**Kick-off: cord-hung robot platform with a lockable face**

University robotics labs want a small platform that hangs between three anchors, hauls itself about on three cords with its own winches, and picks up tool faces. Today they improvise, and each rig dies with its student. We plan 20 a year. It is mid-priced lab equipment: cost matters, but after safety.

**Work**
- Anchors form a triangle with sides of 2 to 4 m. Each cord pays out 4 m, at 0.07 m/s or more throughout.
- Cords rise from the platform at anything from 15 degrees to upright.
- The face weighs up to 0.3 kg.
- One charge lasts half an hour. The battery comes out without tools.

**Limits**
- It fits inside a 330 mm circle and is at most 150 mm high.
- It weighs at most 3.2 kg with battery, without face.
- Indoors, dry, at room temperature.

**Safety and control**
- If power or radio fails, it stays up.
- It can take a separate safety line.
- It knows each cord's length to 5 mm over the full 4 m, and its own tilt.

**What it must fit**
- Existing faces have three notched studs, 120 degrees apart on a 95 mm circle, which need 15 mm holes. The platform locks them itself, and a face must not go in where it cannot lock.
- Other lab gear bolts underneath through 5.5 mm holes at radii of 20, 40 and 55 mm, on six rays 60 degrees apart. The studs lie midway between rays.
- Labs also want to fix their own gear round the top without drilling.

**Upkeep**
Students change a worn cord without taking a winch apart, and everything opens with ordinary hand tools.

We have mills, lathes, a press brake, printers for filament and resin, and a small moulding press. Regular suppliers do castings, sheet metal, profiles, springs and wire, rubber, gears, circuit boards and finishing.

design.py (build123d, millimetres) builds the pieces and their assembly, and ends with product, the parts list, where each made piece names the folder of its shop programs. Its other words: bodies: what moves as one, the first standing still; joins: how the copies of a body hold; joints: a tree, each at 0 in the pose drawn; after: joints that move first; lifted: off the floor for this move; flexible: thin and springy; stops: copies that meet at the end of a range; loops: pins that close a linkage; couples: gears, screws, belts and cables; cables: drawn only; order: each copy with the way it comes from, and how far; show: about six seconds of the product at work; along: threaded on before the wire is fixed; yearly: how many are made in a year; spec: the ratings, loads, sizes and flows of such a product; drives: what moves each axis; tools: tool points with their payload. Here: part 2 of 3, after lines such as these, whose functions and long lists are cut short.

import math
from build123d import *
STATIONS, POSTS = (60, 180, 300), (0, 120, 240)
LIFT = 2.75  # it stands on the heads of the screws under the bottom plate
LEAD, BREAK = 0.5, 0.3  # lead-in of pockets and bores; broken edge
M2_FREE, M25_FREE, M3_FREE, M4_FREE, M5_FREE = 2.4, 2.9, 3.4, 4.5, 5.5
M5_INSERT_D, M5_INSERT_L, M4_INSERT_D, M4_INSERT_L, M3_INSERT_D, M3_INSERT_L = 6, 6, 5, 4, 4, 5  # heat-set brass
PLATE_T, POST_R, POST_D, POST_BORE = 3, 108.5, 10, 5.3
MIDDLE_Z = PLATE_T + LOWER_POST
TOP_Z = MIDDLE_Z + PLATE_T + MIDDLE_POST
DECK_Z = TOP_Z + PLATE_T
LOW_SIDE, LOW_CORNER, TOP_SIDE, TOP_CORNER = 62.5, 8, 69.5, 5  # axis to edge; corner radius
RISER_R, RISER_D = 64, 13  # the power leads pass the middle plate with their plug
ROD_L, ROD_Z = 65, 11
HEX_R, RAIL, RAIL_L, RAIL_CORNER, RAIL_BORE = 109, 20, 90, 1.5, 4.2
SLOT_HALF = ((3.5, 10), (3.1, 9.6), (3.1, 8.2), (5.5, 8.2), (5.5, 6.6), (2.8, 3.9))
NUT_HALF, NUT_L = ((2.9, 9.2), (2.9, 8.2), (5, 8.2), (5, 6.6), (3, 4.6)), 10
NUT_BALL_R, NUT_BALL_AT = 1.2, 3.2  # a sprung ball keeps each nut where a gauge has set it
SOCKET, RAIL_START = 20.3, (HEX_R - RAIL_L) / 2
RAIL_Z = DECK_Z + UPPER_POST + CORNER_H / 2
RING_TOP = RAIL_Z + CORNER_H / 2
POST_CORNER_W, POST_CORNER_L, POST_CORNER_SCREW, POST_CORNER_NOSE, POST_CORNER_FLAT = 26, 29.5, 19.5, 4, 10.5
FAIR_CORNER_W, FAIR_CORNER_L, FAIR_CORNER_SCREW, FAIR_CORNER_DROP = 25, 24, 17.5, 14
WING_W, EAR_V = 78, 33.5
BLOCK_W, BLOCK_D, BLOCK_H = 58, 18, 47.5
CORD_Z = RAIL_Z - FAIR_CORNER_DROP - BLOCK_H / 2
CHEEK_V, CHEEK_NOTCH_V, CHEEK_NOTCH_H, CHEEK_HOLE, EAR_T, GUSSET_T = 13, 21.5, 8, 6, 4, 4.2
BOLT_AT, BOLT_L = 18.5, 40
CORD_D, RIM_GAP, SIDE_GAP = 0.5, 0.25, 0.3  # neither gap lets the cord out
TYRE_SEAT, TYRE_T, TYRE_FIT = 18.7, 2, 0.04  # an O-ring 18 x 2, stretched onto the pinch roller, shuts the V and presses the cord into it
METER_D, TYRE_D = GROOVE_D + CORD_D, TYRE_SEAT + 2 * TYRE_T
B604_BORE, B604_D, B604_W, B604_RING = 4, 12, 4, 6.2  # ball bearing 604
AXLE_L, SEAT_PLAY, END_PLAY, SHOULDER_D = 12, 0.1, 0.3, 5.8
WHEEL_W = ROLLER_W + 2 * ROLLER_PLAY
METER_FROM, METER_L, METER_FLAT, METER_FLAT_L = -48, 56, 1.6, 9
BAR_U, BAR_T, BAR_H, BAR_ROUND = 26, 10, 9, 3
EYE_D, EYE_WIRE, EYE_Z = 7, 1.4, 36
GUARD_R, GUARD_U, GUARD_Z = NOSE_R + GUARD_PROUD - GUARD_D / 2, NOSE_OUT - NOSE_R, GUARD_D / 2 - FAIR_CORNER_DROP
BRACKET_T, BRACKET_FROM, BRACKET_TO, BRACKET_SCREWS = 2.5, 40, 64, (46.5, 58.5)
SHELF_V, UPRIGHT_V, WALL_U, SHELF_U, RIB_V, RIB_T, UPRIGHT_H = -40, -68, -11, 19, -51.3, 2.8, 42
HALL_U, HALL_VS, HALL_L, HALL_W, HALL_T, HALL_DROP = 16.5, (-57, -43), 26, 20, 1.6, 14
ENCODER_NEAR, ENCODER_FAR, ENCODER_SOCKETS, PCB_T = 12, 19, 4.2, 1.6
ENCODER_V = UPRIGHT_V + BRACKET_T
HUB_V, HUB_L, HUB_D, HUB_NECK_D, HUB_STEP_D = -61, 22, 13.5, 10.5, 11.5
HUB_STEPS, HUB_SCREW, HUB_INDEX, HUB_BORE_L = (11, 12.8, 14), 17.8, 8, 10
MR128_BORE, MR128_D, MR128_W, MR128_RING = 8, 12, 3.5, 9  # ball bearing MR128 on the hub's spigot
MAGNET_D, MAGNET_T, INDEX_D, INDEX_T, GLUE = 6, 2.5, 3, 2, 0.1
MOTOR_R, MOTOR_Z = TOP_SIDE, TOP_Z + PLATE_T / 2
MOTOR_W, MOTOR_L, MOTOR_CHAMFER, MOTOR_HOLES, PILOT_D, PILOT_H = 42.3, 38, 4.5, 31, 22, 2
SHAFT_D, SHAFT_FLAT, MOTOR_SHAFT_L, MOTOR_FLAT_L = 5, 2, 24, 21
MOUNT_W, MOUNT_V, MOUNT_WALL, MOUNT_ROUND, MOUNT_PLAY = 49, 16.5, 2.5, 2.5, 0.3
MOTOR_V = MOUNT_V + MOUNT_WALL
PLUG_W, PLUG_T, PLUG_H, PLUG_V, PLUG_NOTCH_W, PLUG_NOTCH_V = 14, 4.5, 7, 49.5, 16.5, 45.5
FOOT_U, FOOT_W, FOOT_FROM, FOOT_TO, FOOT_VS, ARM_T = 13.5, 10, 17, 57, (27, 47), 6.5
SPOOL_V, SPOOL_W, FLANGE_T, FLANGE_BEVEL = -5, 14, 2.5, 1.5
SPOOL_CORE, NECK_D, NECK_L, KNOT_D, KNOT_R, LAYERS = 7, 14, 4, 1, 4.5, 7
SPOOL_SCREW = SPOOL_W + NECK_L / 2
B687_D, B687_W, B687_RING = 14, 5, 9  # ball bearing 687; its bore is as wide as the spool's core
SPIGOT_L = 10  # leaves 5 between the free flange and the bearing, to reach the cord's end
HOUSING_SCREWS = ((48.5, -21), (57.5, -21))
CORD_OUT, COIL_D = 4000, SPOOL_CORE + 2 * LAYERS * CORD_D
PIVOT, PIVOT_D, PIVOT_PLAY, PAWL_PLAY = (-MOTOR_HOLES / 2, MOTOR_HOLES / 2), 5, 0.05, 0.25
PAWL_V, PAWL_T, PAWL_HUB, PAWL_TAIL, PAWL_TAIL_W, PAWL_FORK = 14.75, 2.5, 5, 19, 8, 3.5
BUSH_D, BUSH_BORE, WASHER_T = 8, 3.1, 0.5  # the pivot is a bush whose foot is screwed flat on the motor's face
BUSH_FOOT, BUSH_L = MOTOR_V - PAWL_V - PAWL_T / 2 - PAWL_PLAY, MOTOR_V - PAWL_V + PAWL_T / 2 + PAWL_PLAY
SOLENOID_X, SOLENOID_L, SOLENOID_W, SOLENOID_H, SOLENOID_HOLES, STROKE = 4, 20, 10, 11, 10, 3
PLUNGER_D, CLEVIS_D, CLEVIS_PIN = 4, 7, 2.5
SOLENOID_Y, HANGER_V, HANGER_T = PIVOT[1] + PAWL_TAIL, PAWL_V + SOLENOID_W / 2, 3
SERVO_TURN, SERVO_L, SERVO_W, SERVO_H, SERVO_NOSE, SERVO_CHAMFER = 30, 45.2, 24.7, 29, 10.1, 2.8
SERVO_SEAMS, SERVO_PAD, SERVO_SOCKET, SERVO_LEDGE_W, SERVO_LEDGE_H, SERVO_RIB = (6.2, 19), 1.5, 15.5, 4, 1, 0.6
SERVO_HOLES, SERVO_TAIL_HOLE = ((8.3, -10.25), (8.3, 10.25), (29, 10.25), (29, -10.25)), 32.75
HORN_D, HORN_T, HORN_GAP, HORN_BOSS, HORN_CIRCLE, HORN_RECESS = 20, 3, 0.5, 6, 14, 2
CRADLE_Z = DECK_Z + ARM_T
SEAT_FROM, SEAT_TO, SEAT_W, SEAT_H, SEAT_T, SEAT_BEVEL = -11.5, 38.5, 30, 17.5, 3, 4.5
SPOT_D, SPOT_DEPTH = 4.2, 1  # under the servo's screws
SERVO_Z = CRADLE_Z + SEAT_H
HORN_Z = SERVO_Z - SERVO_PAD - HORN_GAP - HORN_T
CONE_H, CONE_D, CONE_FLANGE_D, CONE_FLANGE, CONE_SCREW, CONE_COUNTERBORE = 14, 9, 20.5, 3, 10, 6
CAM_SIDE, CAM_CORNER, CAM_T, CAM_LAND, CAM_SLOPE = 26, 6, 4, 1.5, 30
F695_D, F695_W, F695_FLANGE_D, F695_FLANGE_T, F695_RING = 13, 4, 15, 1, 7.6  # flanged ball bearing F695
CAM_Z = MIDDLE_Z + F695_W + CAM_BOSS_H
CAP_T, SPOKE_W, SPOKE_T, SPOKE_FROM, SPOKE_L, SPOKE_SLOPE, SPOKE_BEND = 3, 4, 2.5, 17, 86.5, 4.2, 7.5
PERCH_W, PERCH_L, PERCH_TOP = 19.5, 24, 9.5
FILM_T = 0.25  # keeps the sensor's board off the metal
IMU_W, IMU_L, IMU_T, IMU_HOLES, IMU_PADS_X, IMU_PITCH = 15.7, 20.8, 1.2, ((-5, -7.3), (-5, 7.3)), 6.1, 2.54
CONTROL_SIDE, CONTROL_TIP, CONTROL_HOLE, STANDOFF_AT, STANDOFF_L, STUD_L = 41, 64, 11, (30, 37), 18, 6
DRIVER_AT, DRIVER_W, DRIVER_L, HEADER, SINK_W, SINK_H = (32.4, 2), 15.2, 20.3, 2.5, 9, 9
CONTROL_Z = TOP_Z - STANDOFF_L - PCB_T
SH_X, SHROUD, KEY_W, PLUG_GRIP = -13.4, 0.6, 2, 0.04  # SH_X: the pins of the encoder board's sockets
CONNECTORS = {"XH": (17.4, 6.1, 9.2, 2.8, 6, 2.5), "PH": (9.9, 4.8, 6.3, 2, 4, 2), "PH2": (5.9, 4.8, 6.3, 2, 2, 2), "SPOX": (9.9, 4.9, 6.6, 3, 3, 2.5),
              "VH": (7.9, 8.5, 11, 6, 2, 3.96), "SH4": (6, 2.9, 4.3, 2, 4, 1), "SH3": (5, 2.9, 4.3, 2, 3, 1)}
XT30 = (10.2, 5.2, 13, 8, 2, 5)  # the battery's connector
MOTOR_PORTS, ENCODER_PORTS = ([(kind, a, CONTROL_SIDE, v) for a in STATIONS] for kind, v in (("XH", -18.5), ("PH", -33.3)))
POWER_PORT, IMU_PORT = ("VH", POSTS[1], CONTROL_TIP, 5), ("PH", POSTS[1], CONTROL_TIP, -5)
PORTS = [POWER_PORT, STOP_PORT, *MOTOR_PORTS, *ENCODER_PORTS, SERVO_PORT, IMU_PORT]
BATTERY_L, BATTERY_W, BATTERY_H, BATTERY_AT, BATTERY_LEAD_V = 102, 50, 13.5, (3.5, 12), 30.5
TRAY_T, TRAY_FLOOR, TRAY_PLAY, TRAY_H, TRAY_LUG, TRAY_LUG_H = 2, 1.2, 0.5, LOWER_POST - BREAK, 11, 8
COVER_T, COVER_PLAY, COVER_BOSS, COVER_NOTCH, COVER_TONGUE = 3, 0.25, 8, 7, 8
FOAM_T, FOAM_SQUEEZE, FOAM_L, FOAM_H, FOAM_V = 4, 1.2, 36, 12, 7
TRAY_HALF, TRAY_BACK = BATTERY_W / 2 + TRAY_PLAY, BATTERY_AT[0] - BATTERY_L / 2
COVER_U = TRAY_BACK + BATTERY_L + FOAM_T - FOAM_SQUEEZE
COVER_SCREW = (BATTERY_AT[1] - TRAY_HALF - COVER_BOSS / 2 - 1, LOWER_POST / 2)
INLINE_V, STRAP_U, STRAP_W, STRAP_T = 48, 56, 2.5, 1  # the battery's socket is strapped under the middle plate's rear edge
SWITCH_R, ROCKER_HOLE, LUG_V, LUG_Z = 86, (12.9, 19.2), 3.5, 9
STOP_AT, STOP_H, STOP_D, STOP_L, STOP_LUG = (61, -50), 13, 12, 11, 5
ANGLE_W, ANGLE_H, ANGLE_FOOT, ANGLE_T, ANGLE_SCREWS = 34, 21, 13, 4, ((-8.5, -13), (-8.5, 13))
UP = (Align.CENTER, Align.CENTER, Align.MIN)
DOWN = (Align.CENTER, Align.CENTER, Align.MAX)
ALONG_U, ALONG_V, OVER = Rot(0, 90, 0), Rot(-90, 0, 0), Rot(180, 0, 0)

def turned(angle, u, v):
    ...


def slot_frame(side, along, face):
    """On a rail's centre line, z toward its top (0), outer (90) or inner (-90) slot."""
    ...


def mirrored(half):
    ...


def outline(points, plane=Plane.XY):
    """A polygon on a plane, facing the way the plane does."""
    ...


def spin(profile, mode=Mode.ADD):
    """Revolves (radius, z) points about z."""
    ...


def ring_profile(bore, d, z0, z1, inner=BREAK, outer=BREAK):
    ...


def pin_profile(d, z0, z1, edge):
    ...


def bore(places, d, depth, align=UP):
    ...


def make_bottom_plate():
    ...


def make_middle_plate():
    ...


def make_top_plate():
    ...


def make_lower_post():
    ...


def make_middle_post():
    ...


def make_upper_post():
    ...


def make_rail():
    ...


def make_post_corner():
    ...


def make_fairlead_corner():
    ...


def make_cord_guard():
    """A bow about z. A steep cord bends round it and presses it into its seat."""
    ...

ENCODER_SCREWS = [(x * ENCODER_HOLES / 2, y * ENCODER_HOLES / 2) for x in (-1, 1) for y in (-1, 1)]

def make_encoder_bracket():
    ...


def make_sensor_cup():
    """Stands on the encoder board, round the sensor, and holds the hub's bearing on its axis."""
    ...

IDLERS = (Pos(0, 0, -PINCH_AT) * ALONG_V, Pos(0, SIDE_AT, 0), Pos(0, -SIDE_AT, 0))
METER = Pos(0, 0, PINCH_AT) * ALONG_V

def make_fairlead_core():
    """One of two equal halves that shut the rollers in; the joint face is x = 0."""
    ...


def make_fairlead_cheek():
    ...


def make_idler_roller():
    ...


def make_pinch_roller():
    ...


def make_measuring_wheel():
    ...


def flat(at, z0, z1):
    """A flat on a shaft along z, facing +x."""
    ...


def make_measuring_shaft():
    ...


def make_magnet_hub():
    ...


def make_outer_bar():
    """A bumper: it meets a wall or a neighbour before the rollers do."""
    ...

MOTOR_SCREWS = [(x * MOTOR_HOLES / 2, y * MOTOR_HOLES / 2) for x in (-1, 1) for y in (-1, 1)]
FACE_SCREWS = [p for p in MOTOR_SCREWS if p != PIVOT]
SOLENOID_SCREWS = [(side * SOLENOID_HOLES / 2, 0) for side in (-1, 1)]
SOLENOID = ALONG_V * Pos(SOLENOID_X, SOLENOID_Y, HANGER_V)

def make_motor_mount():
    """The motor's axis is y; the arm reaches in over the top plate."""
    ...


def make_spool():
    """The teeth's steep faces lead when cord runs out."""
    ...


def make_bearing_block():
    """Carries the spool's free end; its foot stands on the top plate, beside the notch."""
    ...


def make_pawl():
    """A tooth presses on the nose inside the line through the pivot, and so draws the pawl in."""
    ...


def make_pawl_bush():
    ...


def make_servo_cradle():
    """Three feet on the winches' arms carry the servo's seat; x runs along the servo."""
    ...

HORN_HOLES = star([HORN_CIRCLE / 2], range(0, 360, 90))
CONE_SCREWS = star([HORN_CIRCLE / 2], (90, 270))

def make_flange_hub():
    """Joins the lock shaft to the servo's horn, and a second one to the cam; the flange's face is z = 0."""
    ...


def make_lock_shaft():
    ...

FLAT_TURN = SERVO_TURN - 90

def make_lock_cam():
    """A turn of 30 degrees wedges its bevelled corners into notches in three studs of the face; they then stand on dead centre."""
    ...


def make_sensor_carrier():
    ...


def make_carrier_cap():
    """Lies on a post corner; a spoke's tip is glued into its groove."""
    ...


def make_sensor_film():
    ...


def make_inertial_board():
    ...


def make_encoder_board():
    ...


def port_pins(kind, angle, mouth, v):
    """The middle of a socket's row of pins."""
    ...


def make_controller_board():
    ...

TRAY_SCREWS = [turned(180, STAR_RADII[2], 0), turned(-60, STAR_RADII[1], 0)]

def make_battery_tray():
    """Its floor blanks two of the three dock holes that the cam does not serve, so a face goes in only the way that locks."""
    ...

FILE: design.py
def make_battery_cover():
    """Shuts the tray's mouth: x runs along the plate's edge and y up; the inner face is z = 0."""
    start, end = COVER_SCREW[0] - COVER_BOSS / 2, BATTERY_AT[1] + TRAY_HALF - COVER_PLAY
    with BuildPart() as part:
        with BuildSketch():
            with Locations((start, COVER_SCREW[1])):
                RectangleRounded(end - start, TRAY_H - BREAK, 1, align=(Align.MIN, Align.CENTER))
            with Locations((end, COVER_SCREW[1])):
                Rectangle(TRAY_T + COVER_PLAY, COVER_TONGUE, align=(Align.MIN, Align.CENTER))
            with Locations((BATTERY_LEAD_V, TRAY_H)):  # for the battery's lead
                SlotOverall(TRAY_H + COVER_NOTCH, COVER_NOTCH, rotation=90, mode=Mode.SUBTRACT)
        extrude(amount=COVER_T)
        bore([COVER_SCREW], M3_FREE, COVER_T)
    return part.part


def make_battery_pad():
    with BuildPart() as part:
        Box(FOAM_L, FOAM_H, FOAM_T, align=UP)
    return part.part


def make_stop_bracket():
    section = [(0, 0), (0, ANGLE_H), (-ANGLE_T, ANGLE_H), (-ANGLE_T, ANGLE_T + 1), (-ANGLE_T - 1, ANGLE_T), (-ANGLE_FOOT, ANGLE_T), (-ANGLE_FOOT, 0)]
    with BuildPart() as part:
        extrude(outline(section, Plane.XZ), ANGLE_W / 2, both=True)
        with Locations(Pos(0, 0, STOP_H) * ALONG_U):
            CounterSinkHole((STOP_D + BREAK) / 2, STOP_D / 2 + LEAD, ANGLE_T, counter_sink_angle=90)
        bore(ANGLE_SCREWS, M3_FREE, ANGLE_T)
    return part.part


# ---------------------------------------------------------------- bought units

def make_motor():
    """NEMA 17 stepper: its face is z = 0, its body lies toward +z."""
    with BuildPart() as part:
        with BuildSketch() as section:
            Rectangle(MOTOR_W, MOTOR_W)
            chamfer(section.vertices(), MOTOR_CHAMFER)
        extrude(amount=MOTOR_L)
        Cylinder(PILOT_D / 2, PILOT_H, align=DOWN)
        bore([(0, 0, -PILOT_H)], SHAFT_D + 0.1, MOTOR_L + PILOT_H)
        bore([(0, 0, MOTOR_L)], 8, 2, DOWN)
        bore([(0, 0, MOTOR_L)], 10, 0.6, DOWN)
        bore(MOTOR_SCREWS, 3, 4.5)
        heads = [(*p, MOTOR_L) for p in MOTOR_SCREWS]
        bore(heads, 7, 2.5, DOWN)
        with Locations(*[(x, y, z - 2.5) for x, y, z in heads]):
            Cone(2.8, 2.2, 2, align=UP)
        bore(heads, 2.2, 2, DOWN)
    return part.part


def make_motor_shaft():
    with BuildPart() as part:
        spin(pin_profile(SHAFT_D, -MOTOR_SHAFT_L, MOTOR_L - 0.5, BREAK))
        flat(SHAFT_FLAT, -MOTOR_SHAFT_L, MOTOR_FLAT_L - MOTOR_SHAFT_L)
    return part.part


def make_motor_plug():
    """JST PH, six ways."""
    with BuildPart() as part:
        Box(PLUG_W, PLUG_T, PLUG_H, align=UP)
        with Locations((0, -PLUG_T / 2, 1)):
            with GridLocations(2, 0, 6, 1):
                Box(1.2, 2, PLUG_H - 2, align=UP, mode=Mode.SUBTRACT)
    return part.part


def make_solenoid():
    """Open frame and coil; the face with the tapped holes is z = 0."""
    with BuildPart() as part:
        Box(SOLENOID_L, SOLENOID_H, SOLENOID_W, align=DOWN)
        bore([Pos(0, 0, -SOLENOID_W / 2) * ALONG_U], PLUNGER_D + 0.1, SOLENOID_L, Align.CENTER)
        bore(SOLENOID_SCREWS, 2, 2.6, DOWN)
    return part.part


def make_plunger():
    """At rest its spring draws the clevis against the frame; the collar ends the stroke."""
    front, rear, reach = -SOLENOID_L / 2, SOLENOID_L / 2 + STROKE, PIVOT[0] - SOLENOID_X
    with BuildPart() as part:
        for d, start, end in ((PLUNGER_D, front, rear), (CLEVIS_D, rear, rear + 1), (CLEVIS_D, reach - CLEVIS_PIN, front)):
            with Locations(Pos(start, 0) * ALONG_U):
                Cylinder(d / 2, end - start, align=UP)
        with Locations((reach, 0)):
            Box(PAWL_TAIL_W + 2, CLEVIS_D, PAWL_T + 1.2, mode=Mode.SUBTRACT)
            Cylinder(CLEVIS_PIN / 2, CLEVIS_D - 1)
    return part.part


def make_driver():
    """A stepper driver's module on its two pin strips, with the heat sink on its chip."""
    with BuildPart() as part:
        with GridLocations(DRIVER_W - HEADER, 0, 2, 1):
            Box(HEADER, DRIVER_L, HEADER, align=UP)
        with Locations((0, 0, HEADER)):
            Box(DRIVER_W, DRIVER_L, PCB_T, align=UP)
        with Locations((0, 0, HEADER + PCB_T)):
            Box(SINK_W, SINK_W, SINK_H / 3, align=UP)
            with GridLocations(2, 0, 5, 1):
                Box(1, SINK_W, SINK_H, align=UP)
    return part.part


def make_socket(length, width, depth, *_):
    """A shrouded header, open toward +z, with a keyway in one wall."""
    with BuildPart() as part:
        Box(length, width, depth, align=UP)
        with Locations((0, 0, depth)):
            Box(length - 2 * SHROUD, width - 2 * SHROUD, depth - 2 * SHROUD, align=DOWN, mode=Mode.SUBTRACT)
            Box(KEY_W, width, depth / 2, align=(Align.CENTER, Align.MIN, Align.MAX), mode=Mode.SUBTRACT)
    return part.part


def make_plug(length, width, depth, out, ways, pitch):
    """The lead's housing, as it sits in its socket."""
    with BuildPart() as part:
        with Locations((0, 0, depth)):
            Box(length - 2 * SHROUD + PLUG_GRIP, width - 2 * SHROUD + PLUG_GRIP, depth - 2 * SHROUD, align=DOWN)
            chamfer(part.edges().group_by(Axis.Z)[0], BREAK)
            Box(KEY_W - BREAK, width / 2, depth / 2 - BREAK, align=(Align.CENTER, Align.MIN, Align.MAX))
            Box(length, width - SHROUD, out, align=UP)
        bore([((k - (ways - 1) / 2) * pitch, 0, depth) for k in range(ways)], 0.7 * pitch, out)
    return part.part


def make_servo():
    """The face of the case that bears on the seat is z = 0."""
    top = Plane.XY.offset(SERVO_H)
    with BuildPart() as part:
        with BuildSketch() as section:
            with Locations((SERVO_L / 2 - SERVO_NOSE, 0)):
                Rectangle(SERVO_L, SERVO_W)
            chamfer(section.vertices().group_by(Axis.X)[0], SERVO_CHAMFER)
            fillet(section.vertices(), 1.5)
        extrude(amount=SERVO_H)
        for z in SERVO_SEAMS:
            with BuildSketch(Plane.XY.offset(z)):
                add(section.sketch)
                offset(section.sketch, -BREAK, mode=Mode.SUBTRACT)
            extrude(amount=LEAD, mode=Mode.SUBTRACT)
        Cylinder(HORN_D / 2, SERVO_PAD, align=DOWN)
        with BuildSketch(top):  # bearing pad and motor cover
            Circle(HORN_D / 2 - LEAD)
            with Locations((26, 0)):
                Rectangle(9.5, 20)
        extrude(amount=SERVO_PAD)
        with BuildSketch(top.offset(SERVO_PAD)):  # label recess
            with Locations((26, 0)):
                Rectangle(6, 16)
        extrude(amount=-LEAD, mode=Mode.SUBTRACT)
        with BuildSketch(top):  # ledges that carry the screw holes, and ribs round the bearing pad
            for _, y in SERVO_HOLES[:2]:
                with Locations(((SERVO_HOLES[0][0] + SERVO_TAIL_HOLE) / 2, y)):
                    SlotCenterToCenter(SERVO_TAIL_HOLE - SERVO_HOLES[0][0], SERVO_LEDGE_W)
            Rectangle(SERVO_RIB, SERVO_W - BREAK)
            Rectangle(SERVO_NOSE, SERVO_RIB, align=(Align.MAX, Align.CENTER))
        extrude(amount=SERVO_LEDGE_H)
        with Locations((SERVO_SOCKET, SERVO_LEDGE_W + BREAK, SERVO_H + SERVO_LEDGE_H)):  # bus sockets
            Box(8, SERVO_W, 3 + SERVO_LEDGE_H, align=DOWN, mode=Mode.SUBTRACT)
        bore([(x, y, SERVO_H + SERVO_PAD) for x in (SERVO_HOLES[0][0], SERVO_TAIL_HOLE) for _, y in SERVO_HOLES[:2]], 2.4, 2 + SERVO_PAD, DOWN)
        bore([(0, 0, -SERVO_PAD)], HORN_BOSS + 0.1, SERVO_H + 2 * SERVO_PAD)
        bore(SERVO_HOLES, 2, 5)
    return part.part


def make_servo_output():
    """Horn below and idler disc above; the horn's face is z = 0."""
    height = SERVO_H + 2 * (SERVO_PAD + HORN_T) + HORN_GAP
    with BuildPart() as part:
        spin([(0, HORN_RECESS), (SHAFT_D / 2 + 0.05, HORN_RECESS), (SHAFT_D / 2 + 0.05, 0), (HORN_D / 2, 0), (HORN_D / 2, HORN_T), (HORN_BOSS / 2, HORN_T),
              (HORN_BOSS / 2, height - HORN_T + 0.8), (HORN_D / 2, height - HORN_T + 0.8), (HORN_D / 2, height), (0, height)])
        bore(HORN_HOLES, 3, height)
    return part.part


def make_hall_switch():
    """Its board hangs under z = 0; the sensor on its leads is at x = y = 0."""
    across = sum(HALL_VS) / 2 - HUB_V - HUB_INDEX
    with BuildPart() as part:
        with Locations((SHELF_U - HALL_L / 2, across, 0)):
            Box(HALL_L, HALL_W, HALL_T, align=DOWN)
        Box(1, 3, HALL_DROP, align=DOWN)
        with Locations((0, 0, -HALL_DROP)):
            Box(3, 4, 1.6, align=DOWN)
        with Locations((SHELF_U - 2, across - 1, -HALL_T)):
            Box(4, 3.7, 2, align=DOWN)
        with Locations((SHELF_U - HALL_L + 2, across - 6, -HALL_T)):
            Box(4, 5, 3, align=DOWN)  # socket
        bore([(HALL_U, v - HUB_V - HUB_INDEX, 0) for v in HALL_VS], M25_FREE, HALL_T, DOWN)
    return part.part


def make_rocker_switch():
    with BuildPart() as part:
        Box(21, 15, 2, align=UP)
        Box(19, 12.7, 11, align=DOWN)
        with Locations((-LUG_V, 0, -11), (LUG_V, 0, -11)):
            Box(0.8, 4.8, 6.1, align=DOWN)
        extrude(outline([(-8.3, 2), (8.3, 2), (8.3, 5.1), (-8.3, 3.1)], Plane.XZ), 5, both=True)
    return part.part


def make_stop_button():
    with BuildPart() as part:
        spin([(0, 9), (4, 8.6), (6.5, 7.2), (6.5, 6), (3.5, 6), (3.5, 2), (7, 2), (7, 0), (STOP_D / 2, 0), (STOP_D / 2, -STOP_L), (0, -STOP_L)])
        with Locations((-LUG_V, 0, -STOP_L), (LUG_V, 0, -STOP_L)):
            Box(0.6, 2.8, STOP_LUG, align=DOWN)
    return part.part


def make_battery():
    with BuildPart() as part:
        Box(BATTERY_L, BATTERY_W, BATTERY_H, align=UP)
        fillet(part.edges().filter_by(Axis.X), 2)
    return part.part


def make_cable_tie():
    """Drawn tight round the battery's socket, through two holes of the plate."""
    length, width, *_ = XT30
    with BuildPart() as part:
        with BuildSketch(Plane.XZ):
            with Locations((0, (PLATE_T - width) / 2)):
                RectangleRounded(length + 2 * STRAP_T, width + PLATE_T + 2 * STRAP_T, STRAP_T)
                Rectangle(length, width + PLATE_T, mode=Mode.SUBTRACT)
        extrude(amount=STRAP_W / 2, both=True)
        with Locations((0, 0, -width - STRAP_T)):
            Box(4.5, 4.5, 3, align=DOWN)
    return part.part


def make_slot_nut():
    with BuildPart() as part:
        extrude(outline(mirrored(NUT_HALF), Plane.XZ), NUT_L / 2, both=True)
        with Locations((0, NUT_BALL_AT, SLOT_HALF[-1][1] + NUT_BALL_R)):
            Sphere(NUT_BALL_R)
        Hole(1.5)
    return part.part


def make_tyre():
    """As it sits on its roller."""
    with BuildPart() as part:
        Torus((TYRE_SEAT - TYRE_FIT + TYRE_T) / 2, TYRE_T / 2)
    return part.part


def make_standoff():
    with BuildPart() as part:
        with BuildSketch():
            RegularPolygon(2.75, 6, major_radius=False)
        extrude(amount=-STANDOFF_L)
        spin(pin_profile(3, -1, STUD_L, BREAK))
        bore([(0, 0, -STANDOFF_L)], 3, 8)
    return part.part


def make_cord_eye():
    with BuildPart() as part:
        Torus(EYE_D / 2, EYE_WIRE / 2)
    return part.part


def make_flanged_ring():
    with BuildPart() as part:
        lip = F695_W - F695_FLANGE_T
        spin([(F695_RING / 2 + 0.1, 0), (F695_D / 2 - BREAK, 0), (F695_D / 2, BREAK), (F695_D / 2, lip), (F695_FLANGE_D / 2, lip), (F695_FLANGE_D / 2, F695_W), (F695_RING / 2 + 0.1, F695_W)])
    return part.part


def sleeve(hole, d, z0, z1, edge=0.15):
    with BuildPart() as part:
        spin(ring_profile(hole, d, z0, z1, edge, edge))
    return part.part


def pin(d, z0, z1, edge):
    with BuildPart() as part:
        spin(pin_profile(d, z0, z1, edge))
    return part.part


def key_socket(key, top, depth):
    extrude(outline([turned(a, key / math.sqrt(3), 0) for a in range(0, 360, 60)], Plane.XY.offset(top)), -depth, mode=Mode.SUBTRACT)


def shank(d, length):
    return [(0, -length), (0.38 * d, -length), (d / 2, 0.12 * d - length), (d / 2, 0)]


def button_screw(d, length):
    """ISO 7380"""
    head, high, key = {2.5: (4.7, 1.4, 1.5), 3: (5.7, 1.65, 2), 4: (7.6, 2.2, 2.5), 5: (9.5, 2.75, 3)}[d]
    with BuildPart() as part:
        with BuildSketch(Plane.XZ):
            with BuildLine():
                Polyline((0.22 * head, high), (0, high), *shank(d, length), (head / 2, 0), (head / 2, 0.15 * high))
                ThreePointArc((head / 2, 0.15 * high), (0.38 * head, 0.68 * high), (0.22 * head, high))
            make_face()
        revolve(axis=Axis.Z)
        key_socket(key, high, 0.6 * high)
    return part.part


def cap_screw(d, length):
    """ISO 4762"""
    head, key = {2: (3.8, 1.5), 3: (5.5, 2.5), 5: (8.5, 4)}[d]
    with BuildPart() as part:
        spin([*shank(d, length), (head / 2, 0), (head / 2, 0.9 * d), (head / 2 - 0.1 * d, d), (0, d)])
        key_socket(key, d, 0.55 * d)
    return part.part


def thumb_screw(d, length):
    """DIN 464"""
    collar, head, high, rim = {3: (6, 12, 7.5, 2.5)}[d]
    with BuildPart() as part:
        spin([*shank(d, length), (collar / 2, 0), (collar / 2, high - rim), (head / 2, high - rim), (head / 2, high - BREAK), (head / 2 - BREAK, high), (0, high)])
    return part.part


def set_screw(d, length):
    """ISO 4026"""
    with BuildPart() as part:
        spin([*shank(d, length), (0, 0)])
        key_socket(d / 2, 0, 0.4 * length)
    return part.part


def tapping_screw(length):
    """Pan head, 2.2 mm, for plastics."""
    with BuildPart() as part:
        spin([(0, -length), (0.2, -length), (1.1, 1.8 - length), (1.1, 0), (2.1, 0), (2.1, 1.1), (1.4, 1.8), (0, 1.8)])
        with Locations((0, 0, 1.8)):
            for turn in (0, 90):
                Box(2, 0.5, 1, rotation=(0, 0, turn), align=DOWN, mode=Mode.SUBTRACT)
    return part.part


def hex_nut(d):
    """ISO 4032, or a panel nut."""
    flats, high = {2.5: (5, 2), 3: (5.5, 2.4), 5: (8, 4.7), STOP_D: (15, 2.5)}[d]
    with BuildPart() as part:
        with BuildSketch():
            RegularPolygon(flats / 2, 6, major_radius=False)
        extrude(amount=high)
        spin([(d / 2, 0), (flats / 2, 0), (0.6 * flats, 0.06 * flats), (0.6 * flats, high - 0.06 * flats), (flats / 2, high), (d / 2, high)], Mode.INTERSECT)
    return part.part


# ---------------------------------------------------------------- places

def at(angle, u=0, v=0, z=0):
    return Rot(0, 0, angle) * Pos(u, v, z + LIFT)


def point(angle, u=0, v=0, z=0):
    return [round(c, 3) for c in (*turned(angle, u, v), z + LIFT)]


def way(angle, u=0, v=0, z=0):
    return [round(c, 5) for c in (*turned(angle, u, v), z)]


RAILS = range(30, 360, 60)
FAIRLEADS = [at(a, HEX_R, 0, CORD_Z) for a in STATIONS]
WINCHES = [at(a, MOTOR_R, 0, MOTOR_Z) for a in STATIONS]
CORNERS = [at(a, HEX_R, 0, RAIL_Z) for a in STATIONS]
HUBS = [f * METER * Pos(0, 0, HUB_V) for f in FAIRLEADS]
ENCODERS = [f * METER * Pos(0, 0, ENCODER_V) for f in FAIRLEADS]
SPOOLS = [w * ALONG_V * Pos(0, 0, SPOOL_V) for w in WINCHES]
MOTORS = [w * ALONG_V * Pos(0, 0, MOTOR_V) for w in WINCHES]
PAWLS = [w * ALONG_V * Pos(*PIVOT, PAWL_V - PAWL_T / 2) for w in WINCHES]
SOLENOIDS = [w * SOLENOID for w in WINCHES]
CONES = [at(FLAT_TURN, z=HORN_Z) * OVER, at(FLAT_TURN, z=CAM_Z + CAM_T)]
STOP = at(STATIONS[0], *STOP_AT, MIDDLE_Z + PLATE_T)
CONTROL_TOP = CONTROL_Z + PCB_T
lying = lambda kind, tilt: Pos(0, 0, CONNECTORS[kind][1] / 2) * Rot(0, tilt, 0) * Rot(0, 0, tilt)
SOCKETS = {
    **{kind: [at(a, *port_pins(k, a, u, v), CONTROL_TOP) * lying(kind, 90) for k, a, u, v in PORTS if k == kind] for kind, *_ in PORTS},
    "SH4": [e * Pos(SH_X, ENCODER_SOCKETS, PCB_T) * lying("SH4", -90) for e in ENCODERS],
    "SH3": [e * Pos(SH_X, -ENCODER_SOCKETS, PCB_T) * lying("SH3", -90) for e in ENCODERS],
}
INLINE_U, INLINE_Z = LOW_SIDE - XT30[2], MIDDLE_Z - XT30[1] / 2
INLINE = at(STATIONS[0], INLINE_U, INLINE_V, INLINE_Z) * ALONG_U * Rot(0, 0, -90)
TRAY = at(STATIONS[0], z=PLATE_T)
COVER = TRAY * Pos(COVER_U, 0) * ALONG_U * Rot(0, 0, 90)
PIVOTS = [m * Pos(*PIVOT) * OVER for m in MOTORS]
IMU_Z = RING_TOP + PERCH_TOP + FILM_T
EYE_U = HEX_R + (TYRE_D + CORD_D) / 2
# Each screw of the ring: its corner, the side, how far along the rail, the slot, and the height of its seat.
RING_SCREWS = ([(a, side, POST_CORNER_SCREW, face, POST_CORNER_W / 2) for a in POSTS for side in (1, -1) for face in (0, 90, -90)]
               + [(a, side, FAIR_CORNER_SCREW, face, FAIR_CORNER_W / 2) for a in STATIONS for side in (1, -1) for face in (90, -90)]
               + [(a, -1, along, 0, RAIL / 2 + BRACKET_T) for a in STATIONS for along in BRACKET_SCREWS])
RING_SLOTS = [at(a, HEX_R, 0, RAIL_Z) * slot_frame(side, along, face) for a, side, along, face, _ in RING_SCREWS]

if __name__ == "__main__":
    rail, post_corner, fairlead_corner, bracket = make_rail(), make_post_corner(), make_fairlead_corner(), make_encoder_bracket()
    lower_post, middle_post, upper_post = make_lower_post(), make_middle_post(), make_upper_post()
    core, cheek, roller, wheel, tyre = make_fairlead_core(), make_fairlead_cheek(), make_idler_roller(), make_measuring_wheel(), make_tyre()
    meter_shaft, magnet_hub, bar, encoder, hall = make_measuring_shaft(), make_magnet_hub(), make_outer_bar(), make_encoder_board(), make_hall_switch()
    mount, spool, motor, motor_shaft, plug, cone = make_motor_mount(), make_spool(), make_motor(), make_motor_shaft(), make_motor_plug(), make_flange_hub()
    inner_604, outer_604 = sleeve(B604_BORE, B604_RING, -B604_W / 2, B604_W / 2), sleeve(B604_RING + 0.2, B604_D, -B604_W / 2, B604_W / 2)
    slot_nut, standoff, eye, coil = make_slot_nut(), make_standoff(), make_cord_eye(), sleeve(SPOOL_CORE, COIL_D, FLANGE_T, SPOOL_W - FLANGE_T)
    pinch, cup, guard, washer = make_pinch_roller(), make_sensor_cup(), make_cord_guard(), sleeve(3.2, 7, 0, WASHER_T, 0.05)
    inner_128, outer_128 = sleeve(MR128_BORE, MR128_RING, 0, MR128_W), sleeve(MR128_RING + 0.2, MR128_D, 0, MR128_W)
    inner_687, outer_687 = (sleeve(hole, d, -SPIGOT_L, B687_W - SPIGOT_L) for hole, d in ((SPOOL_CORE, B687_RING), (B687_RING + 0.2, B687_D)))
    block = make_bearing_block()

    pawl, bush, solenoid, plunger, driver, cap = make_pawl(), make_pawl_bush(), make_solenoid(), make_plunger(), make_driver(), make_carrier_cap()
    m5_insert, m4_insert, m3_insert = (sleeve(d, outside, -length, 0, 0.05) for d, outside, length in ((5, M5_INSERT_D, M5_INSERT_L), (4, M4_INSERT_D, M4_INSERT_L), (3, M3_INSERT_D, M3_INSERT_L)))
    axle, rod, magnet, index = pin(B604_BORE, 0, AXLE_L, 0.4), pin(5, -ROD_L, 0, 0.6), pin(MAGNET_D, 0, MAGNET_T, 0.15), pin(INDEX_D, 0, INDEX_T, 0.15)
    m3x8, m3x10, m4x14, m5x8, m5x10, m5x14, m5x40 = (button_screw(*size) for size in ((3, 8), (3, 10), (4, 14), (5, 8), (5, 10), (5, 14), (5, 40)))
    m25x8, m3x6, pawl_screw, bolt, m2x4, m2x5, m2x6 = button_screw(2.5, 8), cap_screw(3, 6), cap_screw(3, 10), cap_screw(5, BOLT_L), cap_screw(2, 4), cap_screw(2, 5), cap_screw(2, 6)
    set_m3x3, set_m3x4, set_m3x5, tap_8, m5_nut, m3_nut, m25_nut = set_screw(3, 3), set_screw(3, 4), set_screw(3, 5), tapping_screw(8), hex_nut(5), hex_nut(3), hex_nut(2.5)
    shaft_bearings = [f * METER * Pos(0, 0, side * (WHEEL_W + B604_W) / 2) for f in FAIRLEADS for side in (1, -1)]
    socket, housing = ({kind: make(*sizes) for kind, sizes in CONNECTORS.items()} for make in (make_socket, make_plug))
    idlers = [f * i for f in FAIRLEADS for i in IDLERS]
    assembly = Compound(children=[
        at(0) * make_bottom_plate(),  # Bottom plate-1
        at(0, z=MIDDLE_Z) * make_middle_plate(),  # Middle plate-1
        at(0, z=TOP_Z) * make_top_plate(),  # Top plate-1
        *[at(a, POST_R, 0, PLATE_T) * lower_post for a in POSTS],  # Lower post
        *[at(a, POST_R, 0, MIDDLE_Z + PLATE_T) * middle_post for a in POSTS],  # Middle post
        *[at(a, POST_R, 0, DECK_Z) * upper_post for a in POSTS],  # Upper post
        *[at(a, POST_R, 0, ROD_Z + ROD_L) * rod for a in POSTS],  # Tie rod
        *[at(a, POST_R) * OVER * m5x10 for a in POSTS],  # Bottom screw
        *[at(a, POST_R, 0, RING_TOP + CAP_T) * m5x40 for a in POSTS],  # Top screw
        *[at(a, HEX_R * math.cos(math.radians(30)), 0, RAIL_Z) * ALONG_V * rail for a in RAILS],  # Rail
        *[at(a, HEX_R, 0, RAIL_Z) * post_corner for a in POSTS],  # Post corner
        *[c * fairlead_corner for c in CORNERS],  # Fairlead corner
        *[c * Pos(GUARD_U, 0, GUARD_Z) * guard for c in CORNERS],  # Cord guard
        *[s * slot_nut for s in RING_SLOTS],  # Slot nut
        *[s * Pos(0, 0, r[4]) * m3x8 for s, r in zip(RING_SLOTS, RING_SCREWS)],  # Ring screw
        *[c * bracket for c in CORNERS],  # Encoder bracket
        *[e * encoder for e in ENCODERS],  # Encoder board
        *[e * Pos(0, 0, PCB_T) * cup for e in ENCODERS],  # Sensor cup
        *[e * Pos(*p, -BRACKET_T) * OVER * tap_8 for e in ENCODERS for p in ENCODER_SCREWS],  # Encoder screw
        *[c * Pos(0, HUB_V + HUB_INDEX, -BRACKET_T) * hall for c in CORNERS],  # Hall switch
        *[c * Pos(HALL_U, v, 0) * m25x8 for c in CORNERS for v in HALL_VS],  # Hall screw
        *[c * Pos(HALL_U, v, -BRACKET_T - HALL_T) * OVER * m25_nut for c in CORNERS for v in HALL_VS],  # Hall nut
        *[f * Rot(0, 0, turn) * core for f in FAIRLEADS for turn in (0, 180)],  # Fairlead core
        *[f * Rot(0, 0, turn) * cheek for f in FAIRLEADS for turn in (0, 180)],  # Fairlead cheek
        *[f * Pos(0, side * EAR_V, BLOCK_H / 2 - EAR_T) * OVER * m5_nut for f in FAIRLEADS for side in (1, -1)],  # Ear nut
        *[c * Pos(0, side * EAR_V, -SOCKET / 2) * m5x14 for c in CORNERS for side in (1, -1)],  # Ear screw
        *[f * Pos(-BLOCK_D / 2, side * BOLT_AT, -BOLT_AT) * Rot(0, -90, 0) * bolt for f in FAIRLEADS for side in (1, -1)],  # Bar bolt
        *[f * Pos(BLOCK_D / 2, side * BOLT_AT, -BOLT_AT) * ALONG_U * m5_nut for f in FAIRLEADS for side in (1, -1)],  # Bar nut
        *[f * Pos(BAR_U, 0, -BOLT_AT) * ALONG_U * Rot(0, 0, 90) * bar for f in FAIRLEADS],  # Outer bar
        *[f * IDLERS[0] * pinch for f in FAIRLEADS],  # Pinch roller
        *[f * IDLERS[0] * tyre for f in FAIRLEADS],  # Tyre
        *[f * i * roller for f in FAIRLEADS for i in IDLERS[1:]],  # Idler roller
        *[i * outer_604 for i in idlers],  # Idler bearing outer
        *[i * inner_604 for i in idlers],  # Idler bearing inner
        *[i * Pos(0, 0, -AXLE_L / 2) * axle for i in idlers],  # Idler axle
        *[f * METER * Pos(0, 0, METER_FROM) * meter_shaft for f in FAIRLEADS],  # Measuring shaft
        *[f * METER * wheel for f in FAIRLEADS],  # Measuring wheel
        *[b * outer_604 for b in shaft_bearings],  # Shaft bearing outer
        *[b * inner_604 for b in shaft_bearings],  # Shaft bearing inner
        *[h * magnet_hub for h in HUBS],  # Magnet hub
        *[h * outer_128 for h in HUBS],  # Hub bearing outer
        *[h * inner_128 for h in HUBS],  # Hub bearing inner
        *[h * Pos(METER_FLAT + 3, 0, HUB_SCREW) * ALONG_U * set_m3x3 for h in HUBS],  # Hub screw
        *[h * magnet for h in HUBS],  # Angle magnet
        *[h * Pos(0, LEAD - HUB_D / 2, HUB_INDEX) * ALONG_V * index for h in HUBS],  # Index magnet
        *[w * mount for w in WINCHES],  # Motor mount
        *[m * motor for m in MOTORS],  # Motor
        *[m * motor_shaft for m in MOTORS],  # Motor shaft
        *[w * Pos(0, PLUG_V, MOTOR_W / 2) * plug for w in WINCHES],  # Motor plug
        *[m * Pos(*p, -MOUNT_WALL) * OVER * m3x6 for m in MOTORS for p in FACE_SCREWS],  # Motor screw
        *[s * spool for s in SPOOLS],  # Spool
        *[s * Pos(SHAFT_FLAT + 5, 0, SPOOL_SCREW) * ALONG_U * set_m3x5 for s in SPOOLS],  # Spool screw
        *[s * outer_687 for s in SPOOLS],  # Spool bearing outer
        *[s * inner_687 for s in SPOOLS],  # Spool bearing inner
        *[w * block for w in WINCHES],  # Bearing block
        *[at(a, u, v, TOP_Z) * OVER * m3x8 for a in STATIONS for u, v in HOUSING_SCREWS],  # Block screw
        *[p * pawl for p in PAWLS],  # Pawl
        *[p * bush for p in PIVOTS],  # Pawl bush
        *[p * Pos(0, 0, BUSH_L) * washer for p in PIVOTS],  # Pawl washer
        *[p * Pos(0, 0, BUSH_L + WASHER_T) * pawl_screw for p in PIVOTS],  # Pawl screw
        *[s * solenoid for s in SOLENOIDS],  # Brake solenoid
        *[s * Pos(0, 0, -SOLENOID_W / 2) * plunger for s in SOLENOIDS],  # Brake plunger
        *[s * Pos(*p, HANGER_T) * m2x5 for s in SOLENOIDS for p in SOLENOID_SCREWS],  # Solenoid screw
        *[s * coil for s in SPOOLS],  # Cord
        *[at(a, EYE_U, 0, EYE_Z) * ALONG_U * eye for a in STATIONS],  # Cord eye
        at(SERVO_TURN, z=CRADLE_Z) * make_servo_cradle(),  # Servo cradle-1
        *[at(a, FOOT_U, v, CRADLE_Z) * OVER * m4_insert for a in STATIONS for v in FOOT_VS],  # Foot insert
        *[at(a, FOOT_U, v, TOP_Z) * OVER * m4x14 for a in STATIONS for v in FOOT_VS],  # Foot screw
        at(SERVO_TURN, z=SERVO_Z) * make_servo(),  # Servo-1
        at(SERVO_TURN, z=HORN_Z) * make_servo_output(),  # Servo output-1
        *[at(SERVO_TURN, *p, SERVO_Z - SEAT_T + SPOT_DEPTH) * OVER * m2x6 for p in SERVO_HOLES[:3]],  # Servo screw
        *[c * cone for c in CONES],  # Flange hub
        *[c * Pos(*p, CONE_FLANGE) * m3x6 for c in CONES for p in CONE_SCREWS],  # Flange screw
        *[c * Pos(SHAFT_FLAT + 4, 0, CONE_SCREW) * ALONG_U * set_m3x4 for c in CONES],  # Lock screw
        at(FLAT_TURN, z=MIDDLE_Z) * make_lock_shaft(),  # Lock shaft-1
        at(0, z=CAM_Z) * make_lock_cam(),  # Lock cam-1
        at(0, z=MIDDLE_Z) * make_flanged_ring(),  # Lock bearing outer-1
        at(0, z=MIDDLE_Z) * sleeve(SHAFT_D, F695_RING, 0, F695_W),  # Lock bearing inner-1
        at(0, z=RING_TOP) * make_sensor_carrier(),  # Sensor carrier-1
        *[at(a, HEX_R, 0, RING_TOP) * cap for a in POSTS],  # Carrier cap
        at(0, z=RING_TOP + PERCH_TOP) * make_sensor_film(),  # Sensor film-1
        at(0, z=IMU_Z) * make_inertial_board(),  # Inertial board-1
        *[at(0, *p, IMU_Z + IMU_T) * m2x4 for p in IMU_HOLES],  # Sensor screw
        at(0, z=CONTROL_Z) * make_controller_board(),  # Controller board-1
        *[at(a, *DRIVER_AT, CONTROL_TOP) * driver for a in STATIONS],  # Motor driver
        *[at(a, *STANDOFF_AT, DECK_Z) * OVER * m3_insert for a in STATIONS],  # Standoff insert
        *[at(a, *STANDOFF_AT, TOP_Z) * standoff for a in STATIONS],  # Standoff
        *[at(a, *STANDOFF_AT, CONTROL_Z) * OVER * m3x8 for a in STATIONS],  # Board screw
        *[s * socket["XH"] for s in SOCKETS["XH"]],  # XH socket
        *[s * housing["XH"] for s in SOCKETS["XH"]],  # XH plug
        *[s * socket["PH"] for s in SOCKETS["PH"]],  # PH socket
        *[s * housing["PH"] for s in SOCKETS["PH"]],  # PH plug
        *[s * socket["SPOX"] for s in SOCKETS["SPOX"]],  # SPOX socket
        *[s * housing["SPOX"] for s in SOCKETS["SPOX"]],  # SPOX plug
        *[s * socket["PH2"] for s in SOCKETS["PH2"]],  # PH2 socket
        *[s * housing["PH2"] for s in SOCKETS["PH2"]],  # PH2 plug
        *[s * socket["VH"] for s in SOCKETS["VH"]],  # VH socket
        *[s * housing["VH"] for s in SOCKETS["VH"]],  # VH plug
        *[s * socket["SH4"] for s in SOCKETS["SH4"]],  # SH4 socket
        *[s * housing["SH4"] for s in SOCKETS["SH4"]],  # SH4 plug
        *[s * socket["SH3"] for s in SOCKETS["SH3"]],  # SH3 socket
        *[s * housing["SH3"] for s in SOCKETS["SH3"]],  # SH3 plug
        TRAY * make_battery_tray(),  # Battery tray-1
        *[TRAY * Pos(*p) * OVER * m5_insert for p in TRAY_SCREWS],  # Tray insert
        *[TRAY * Pos(*p, -PLATE_T) * OVER * m5x8 for p in TRAY_SCREWS],  # Tray screw
        TRAY * Pos(*BATTERY_AT, TRAY_FLOOR) * make_battery(),  # Battery-1
        INLINE * make_socket(*XT30),  # Battery socket-1
        INLINE * make_plug(*XT30),  # Battery plug-1
        at(STATIONS[0], STRAP_U, INLINE_V, MIDDLE_Z) * Rot(0, 0, 90) * make_cable_tie(),  # Cable tie-1
        COVER * make_battery_cover(),  # Battery cover-1
        COVER * Pos(FOAM_V, COVER_SCREW[1], -FOAM_T) * make_battery_pad(),  # Battery pad-1
        COVER * Pos(*COVER_SCREW) * m3_insert,  # Cover insert-1
        COVER * Pos(*COVER_SCREW, COVER_T) * thumb_screw(3, 8),  # Cover screw-1
        at(POSTS[1], SWITCH_R, 0, MIDDLE_Z + PLATE_T) * Rot(0, 0, 90) * make_rocker_switch(),  # Main switch-1
        STOP * make_stop_bracket(),  # Stop bracket-1
        *[STOP * Pos(*p, ANGLE_T) * m3x10 for p in ANGLE_SCREWS],  # Bracket screw
        *[STOP * Pos(*p, -PLATE_T) * OVER * m3_nut for p in ANGLE_SCREWS],  # Bracket nut
        STOP * Pos(0, 0, STOP_H) * ALONG_U * Rot(0, 0, 90) * make_stop_button(),  # Stop button-1
        STOP * Pos(-ANGLE_T, 0, STOP_H) * ALONG_U * OVER * Rot(0, 0, 90) * hex_nut(STOP_D),  # Stop nut-1
    ])

# ---------------------------------------------------------------- product

GREY, SATIN = "#a9a9a9 plastic", "#a9a9a9 anodised aluminium"
PRINTED = ("Post corner", "Fairlead corner", "Encoder bracket", "Fairlead core", "Fairlead cheek", "Servo cradle", "Carrier cap", "Sensor cup", "Battery tray", "Battery cover", "Stop bracket")
ANODISED = ("Lower post", "Middle post", "Upper post", "Idler roller", "Pinch roller", "Measuring wheel", "Magnet hub", "Spool", "Bearing block", "Lock cam", "Sensor carrier")
STEPPER = "NEMA 17 stepper motor 17HS4401, 42 x 38, 1.5 A, 0.42 N m"
SERVO = "bus servo Feetech STS3215, 12 V 2.7 A, 2.9 N m, 1:345, with horn and idler"
LIFTER = "push solenoid 0420, 12 V 1.5 W continuous, 3 mm stroke, with return spring and clevis"
B604, MR128, F695, B687 = "ball bearing 604ZZ 4x12x4", "ball bearing MR128ZZ 8x12x3.5", "flanged ball bearing F695ZZ 5x13x4", "ball bearing 687ZZ 7x14x5"


def made(names, material, finish, **more):
    return {n: {"folder": n.lower().replace(" ", "_"), "material": material, "finish": finish, **more} for n in names}


def tapped(d, pitch, points, z0, z1, male=False):
    return [{"male": male, "d": d, "pitch": pitch, "from": [*p, z0], "to": [*p, z1]} for p in points]


def copies(name, count, k=0):
    """The copies of a piece at station k, where each station has so many."""
    return [f"{name}-{k * count + i + 1}" for i in range(count)]


def connectors(half, kinds):
    return [copy for kind in kinds for copy in copies(f"{kind} {half}", len(SOCKETS[kind]))]


def put(names, direction=None, travel=20, **more):
    step = {"put": [names] if isinstance(names, str) else names, **more}
    return {**step, "from": direction, "travel": travel} if direction else step


def group(name, *steps):
    return {"group": name, "steps": list(steps)}


ABOVE, BELOW = [0, 0, 1], [0, 0, -1]
ON_CONTROLLER, ON_ENCODER = ("XH", "PH", "PH2", "SPOX", "VH"), ("SH4", "SH3")
NUMBERS = (1, 2, 3)
ROLLERS = [name for n in NUMBERS for name in (f"Pinch roller-{n}", *copies("Idler roller", 2, n - 1))]


def plug_steps():
    """The controller's plugs go in last, from outside, between the plates."""
    ports = [port for kind in ON_CONTROLLER for port in PORTS if port[0] == kind]
    return [put(name, path=[way(a, 45), way(a, z=-12), way(a, 70)] if a in STATIONS else [way(a, 13), way(a + 60, 100)])
            for name, (_, a, *_) in zip(connectors("plug", ON_CONTROLLER), ports)]


def rail_steps(n):
    """A rail with its slot nuts, the middle ones first; each is pushed in up to a gauge, and its ball keeps it there."""
    nuts = lambda wanted: [f"Slot nut-{i + 1}" for i, (a, side, along, *_) in enumerate(RING_SCREWS) if (a + 30 * side) % 360 == RAILS[n] and wanted(side, along)]
    middle = nuts(lambda side, along: along in BRACKET_SCREWS)
    return group(f"rail {n + 1}", put(f"Rail-{n + 1}"), *[put(nut, way(RAILS[n], v=1), RAIL_L) for nut in reversed(middle)],
                 *[put(nuts(lambda side, along: side == end and along not in BRACKET_SCREWS), way(RAILS[n], v=-end)) for end in (1, -1)])


def ring_screw_steps(bracket):
    steps = {}
    for i, (a, side, along, face, _) in enumerate(RING_SCREWS):
        if (along in BRACKET_SCREWS) == bracket:
            steps.setdefault(tuple(way(a + 30 * side, face / 90) if face else ABOVE), []).append(f"Ring screw-{i + 1}")
    return [put(names, list(direction), 10) for direction, names in steps.items()]


def fairlead_steps(k):
    a, n = STATIONS[k], k + 1
    out, inward, left, right = way(a, 1), way(a, -1), way(a, v=1), way(a, v=-1)
    tyre = {3 * k + 1: [put(f"Tyre-{n}", left, 8)]}
    idlers = [group(f"idler {i}", put(ROLLERS[i - 1]), *tyre.get(i, []), put([f"Idler bearing outer-{i}", f"Idler bearing inner-{i}"], axis, 8), put(f"Idler axle-{i}", axis, 12))
              for i, axis in zip(range(3 * k + 1, 3 * k + 4), (left, ABOVE, ABOVE))]
    return [
        *idlers,
        group(f"meter {n}", put(f"Measuring wheel-{n}"), put(f"Measuring shaft-{n}", right, 15),
              *[put([f"Shaft bearing outer-{i}", f"Shaft bearing inner-{i}"], side, travel) for i, side, travel in ((2 * n - 1, left, 10), (2 * n, right, 50))]),
        group(f"hub {n}", put(f"Magnet hub-{n}"), put(f"Angle magnet-{n}", right, 6), put(f"Index magnet-{n}", ABOVE, 6),
              put([f"Hub bearing outer-{n}", f"Hub bearing inner-{n}"], right, 6), put(f"Sensor cup-{n}", right, 6)),
        group(f"fairlead {n}", put(f"Fairlead core-{2 * n}"), *[put("@" + g["group"], out) for g in idlers], put(f"@meter {n}", out), put(f"Fairlead core-{2 * n - 1}", out),
              put(f"Fairlead cheek-{2 * n - 1}", left), put(f"Fairlead cheek-{2 * n}", right, 40), put(copies("Bar bolt", 2, k), inward, 45), put(copies("Bar nut", 2, k), out, 30),
              put(f"Outer bar-{n}", out, 10)),  # both bolts are turned into the bar before their nuts are drawn up
        group(f"encoder {n}", put(f"Encoder board-{n}"), put([f"SH4 socket-{n}", f"SH3 socket-{n}"], left, 8)),
        group(f"bracket {n}", put(f"Encoder bracket-{n}"), put(f"Hall switch-{n}", left, 30), put(copies("Hall screw", 2, k), ABOVE, 10), put(copies("Hall nut", 2, k), BELOW, 6),
              put(f"@encoder {n}", BELOW, 30), put(f"@hub {n}", left, 30), put(copies("Encoder screw", 4, k), right, 10), put(f"SH3 plug-{n}", inward, 8)),
    ]


def station_steps(k):
    a, n = STATIONS[k], k + 1
    return [put(f"Cord guard-{n}", BELOW, 6), put(f"@fairlead {n}", BELOW), put(f"Ear nut-{2 * n - 1}", way(a, v=1), 8), put(f"Ear nut-{2 * n}", way(a, v=-1), 15), put(copies("Ear screw", 2, k), ABOVE, 16),
            # The hub slides onto its shaft and so locates the bracket; the encoder's screws are drawn up last
            put(f"@bracket {n}", path=[way(a, v=-12), way(a, z=60)]), put(f"Hub screw-{n}", way(a, 1), 8)]


def winch_steps(k):
    a, n = STATIONS[k], k + 1
    return group(f"winch {n}", put(f"Motor mount-{n}"), put(f"Standoff insert-{n}", BELOW, 8), put([f"Motor-{n}", f"Motor shaft-{n}", f"Motor plug-{n}"], way(a, v=1), 70),
                 put(copies("Motor screw", 3, k), way(a, v=-1), 10), *[put(f"{name}-{n}", way(a, v=-1), 15) for name in ("Pawl bush", "Pawl", "Pawl washer", "Pawl screw")],
                 put([f"Brake solenoid-{n}", f"Brake plunger-{n}"], BELOW, 15), put(copies("Solenoid screw", 2, k), way(a, v=1), 10),
                 put(f"Spool-{n}", way(a, v=-1), 30), put(f"Spool screw-{n}", way(a, 1), 10),
                 put([f"Spool bearing outer-{n}", f"Spool bearing inner-{n}"], way(a, v=-1), 12), put(f"Bearing block-{n}", way(a, v=-1)), put(f"Cord-{n}", in_place="wound"))


along_rail = lambda n, sign: way(RAILS[n], v=sign)
to_flat, to_rear = way(FLAT_TURN, 1), way(STATIONS[0], 1)
ORDER = [
    *[winch_steps(k) for k in range(3)],
    group("servo", put(["Servo-1", "Servo output-1"]), put("Flange hub-1", BELOW), put(copies("Flange screw", 2), BELOW, 12), put("Lock shaft-1", BELOW, 15), put("Lock screw-1", to_flat, 10)),
    group("cradle", put("Servo cradle-1"), put(copies("Foot insert", 6), BELOW, 8), put("@servo", ABOVE, 80), put(copies("Servo screw", 3), BELOW, 10)),
    group("cam", put("Lock cam-1"), put("Flange hub-2", ABOVE), put(copies("Flange screw", 2, 1), ABOVE, 12)),
    group("stop", put("Stop bracket-1"), put("Stop button-1", way(STATIONS[0], 1), 25), put("Stop nut-1", way(STATIONS[0], -1))),
    group("middle", put("Middle plate-1"), put(["Lock bearing outer-1", "Lock bearing inner-1"], ABOVE, 8), put("Main switch-1", ABOVE), put("@stop", ABOVE),
          put(copies("Bracket screw", 2), ABOVE, 30), put(copies("Bracket nut", 2), BELOW, 8), put("Battery socket-1", BELOW, 10), put("Cable tie-1", in_place="tied")),
    group("tray", put("Battery tray-1"), put(copies("Tray insert", 2), BELOW, 8), put("Cover insert-1", to_rear, 8)),
    group("cover", put("Battery cover-1"), put("Battery pad-1", way(STATIONS[0], -1), 6)),
    group("bottom", put("Bottom plate-1"), put("@tray", ABOVE), put(copies("Tray screw", 2), BELOW, 10)),
    *[rail_steps(n) for n in range(6)],
    *[step for k in range(3) for step in fairlead_steps(k)],
    group("left half", put("Fairlead corner-2"), put("@rail 3", along_rail(2, -1)), put("@rail 4", along_rail(3, 1)),
          put("Post corner-2", along_rail(2, -1), 25), put("Post corner-3", along_rail(3, 1), 25)),
    group("ring", put("Post corner-1"), put("@rail 1", along_rail(0, 1), 25), put("@rail 6", along_rail(5, -1), 25),
          put("Fairlead corner-1", along_rail(0, 1), 40), put("Fairlead corner-3", along_rail(5, -1), 40), put("@rail 2", [-1, 0, 0], 40), put("@rail 5", [-1, 0, 0], 40),
          put("@left half", [-1, 0, 0], 25), *ring_screw_steps(False),
          *[step for k in range(3) for step in station_steps(k)], *ring_screw_steps(True)),
    group("carrier", put("Sensor carrier-1"), put(copies("Carrier cap", 3), BELOW, 6), put("Sensor film-1", ABOVE, 6), put("Inertial board-1", ABOVE), put(copies("Sensor screw", 2), ABOVE, 8)),
    group("controller", put("Controller board-1"), put(copies("Motor driver", 3) + connectors("socket", ON_CONTROLLER), ABOVE)),
    put("Top plate-1"),
    *[put(f"@winch {k + 1}", ABOVE, 65) for k in range(3)],
    put(copies("Standoff", 3), BELOW, 12), put("@cradle", ABOVE, 70), put(copies("Foot screw", 6), BELOW), put(copies("Block screw", 6), BELOW, 12),
    put("@controller", BELOW, 30), put(copies("Board screw", 3), BELOW, 10),
    put("@cam", BELOW, 30), put("Lock screw-2", to_flat, 10),
    put(copies("Upper post", 3), ABOVE), put(copies("Tie rod", 3), BELOW), put(copies("Middle post", 3), BELOW, 60),
    put("@middle", BELOW), put(copies("Lower post", 3), BELOW), put("@bottom", BELOW), put(copies("Bottom screw", 3), BELOW, 12),
    put("@ring", ABOVE, 90), put("@carrier", ABOVE), put(copies("Top screw", 3), ABOVE, 45),
    *plug_steps(), *[put(f"SH4 plug-{n}", way(a, -1), 6) for n, a in zip(NUMBERS, STATIONS)],
    put(copies("Cord eye", 3), in_place="tied"),
    put("Battery-1", to_rear, 115), put("@cover", path=[way(STATIONS[0], v=-3), way(STATIONS[0], 20)]), put("Cover screw-1", to_rear, 10), put("Battery plug-1", to_rear, 15),
]


def lead(d, finish, angle, *points, cores=1, across=(1, 0, 0), end="frame"):
    """Cores side by side through station points; they are spread along the given way at the start, and run straight at both ends."""
    spots = [Vector(point(angle, *p)) for p in points]
    steps = [b - a for a, b in zip(spots, spots[1:])]
    ways = [w.normalized() for w in (steps[0], *[p / p.length ** 2 + q / q.length ** 2 for p, q in zip(steps, steps[1:])], steps[-1])]
    sides = [Vector(way(angle, *across))]
    for w in ways:
        sides.append((sides[-1] - w * sides[-1].dot(w)).normalized())
    bodies = ["frame"] * (len(spots) - 1) + [end]
    return [{"d": d, "finish": finish, "through": [[b, [round(c, 3) for c in s + side * d * (k - (cores - 1) / 2)], [round(c, 3) for c in w]]
                                                   for b, s, w, side in zip(bodies, spots, ways, sides[1:])]} for k in range(cores)]


def seen_from(frame, angle, *points):
    """Points of the frame at one angle, as the frame at another has them."""
    return [(*turned(angle - frame, u, v), z) for u, v, z in points]


def into(port, frame, aside=0, bend=()):
    """The last stretch of a lead: round a bend, given by its places beyond the plug's back, and straight into the socket."""
    kind, angle, mouth, v = port
    _, width, _, out, *_ = CONNECTORS[kind]
    return seen_from(frame, angle, *[(mouth + out + du, v + aside + dv, CONTROL_TOP + width / 2 + dz) for du, dv, dz in (*bend, (2, 0, 0), (-out, 0, 0))])


def u_turn(r):
    """Half a circle that comes down to a plug, or up to it if r is negative."""
    return [(2 + abs(r) * math.sin(t), 0, r - r * math.cos(t)) for t in map(math.radians, range(180, 0, -30))]


def motor_lead(k):
    """Down behind the motor, and round the controller's tip to the driver on its next side."""
    a = STATIONS[k]
    return lead(1.2, SLEEVE, a, (MOTOR_R, PLUG_V + PLUG_T / 2, PLUG_Z), (MOTOR_R, 56, PLUG_Z), (66, 62.5, 85), (57, 61.5, 74), (50.5, 61, 64.5), (42, 61, 59.2), (22, 63, 59.8),
                *into(MOTOR_PORTS[(k + 1) % 3], a, CONNECTORS["XH"][-1], ((12, -16, 10), (13, -4, 7), (8.5, 0, 1.5))), cores=4)


def brake_lead(k):
    """Under the controller, and up into the same plug as its motor's."""
    a = STATIONS[k]
    return lead(0.9, RED, a, (SOLENOID_U + 0.5, 18.5, SOLENOID_Z + 4.8), (56, 19.5, 35.6), (42, 27, 37), (20, 38, 38),
                *into(MOTOR_PORTS[(k + 1) % 3], a, -2 * CONNECTORS["XH"][-1], ((-5, -1, -9), *u_turn(-4.5))), cores=2, across=(0, 1, 0))


def riser(v):
    return (RISER_R, v, MIDDLE_Z - 1), (RISER_R, v, MIDDLE_Z + 4), (68, v + 1, 30), (78, v + 3.5, 35), *into(POWER_PORT, POSTS[1], 0.8 * v, ((11, 0, -7), (8, 0, -1.5)))
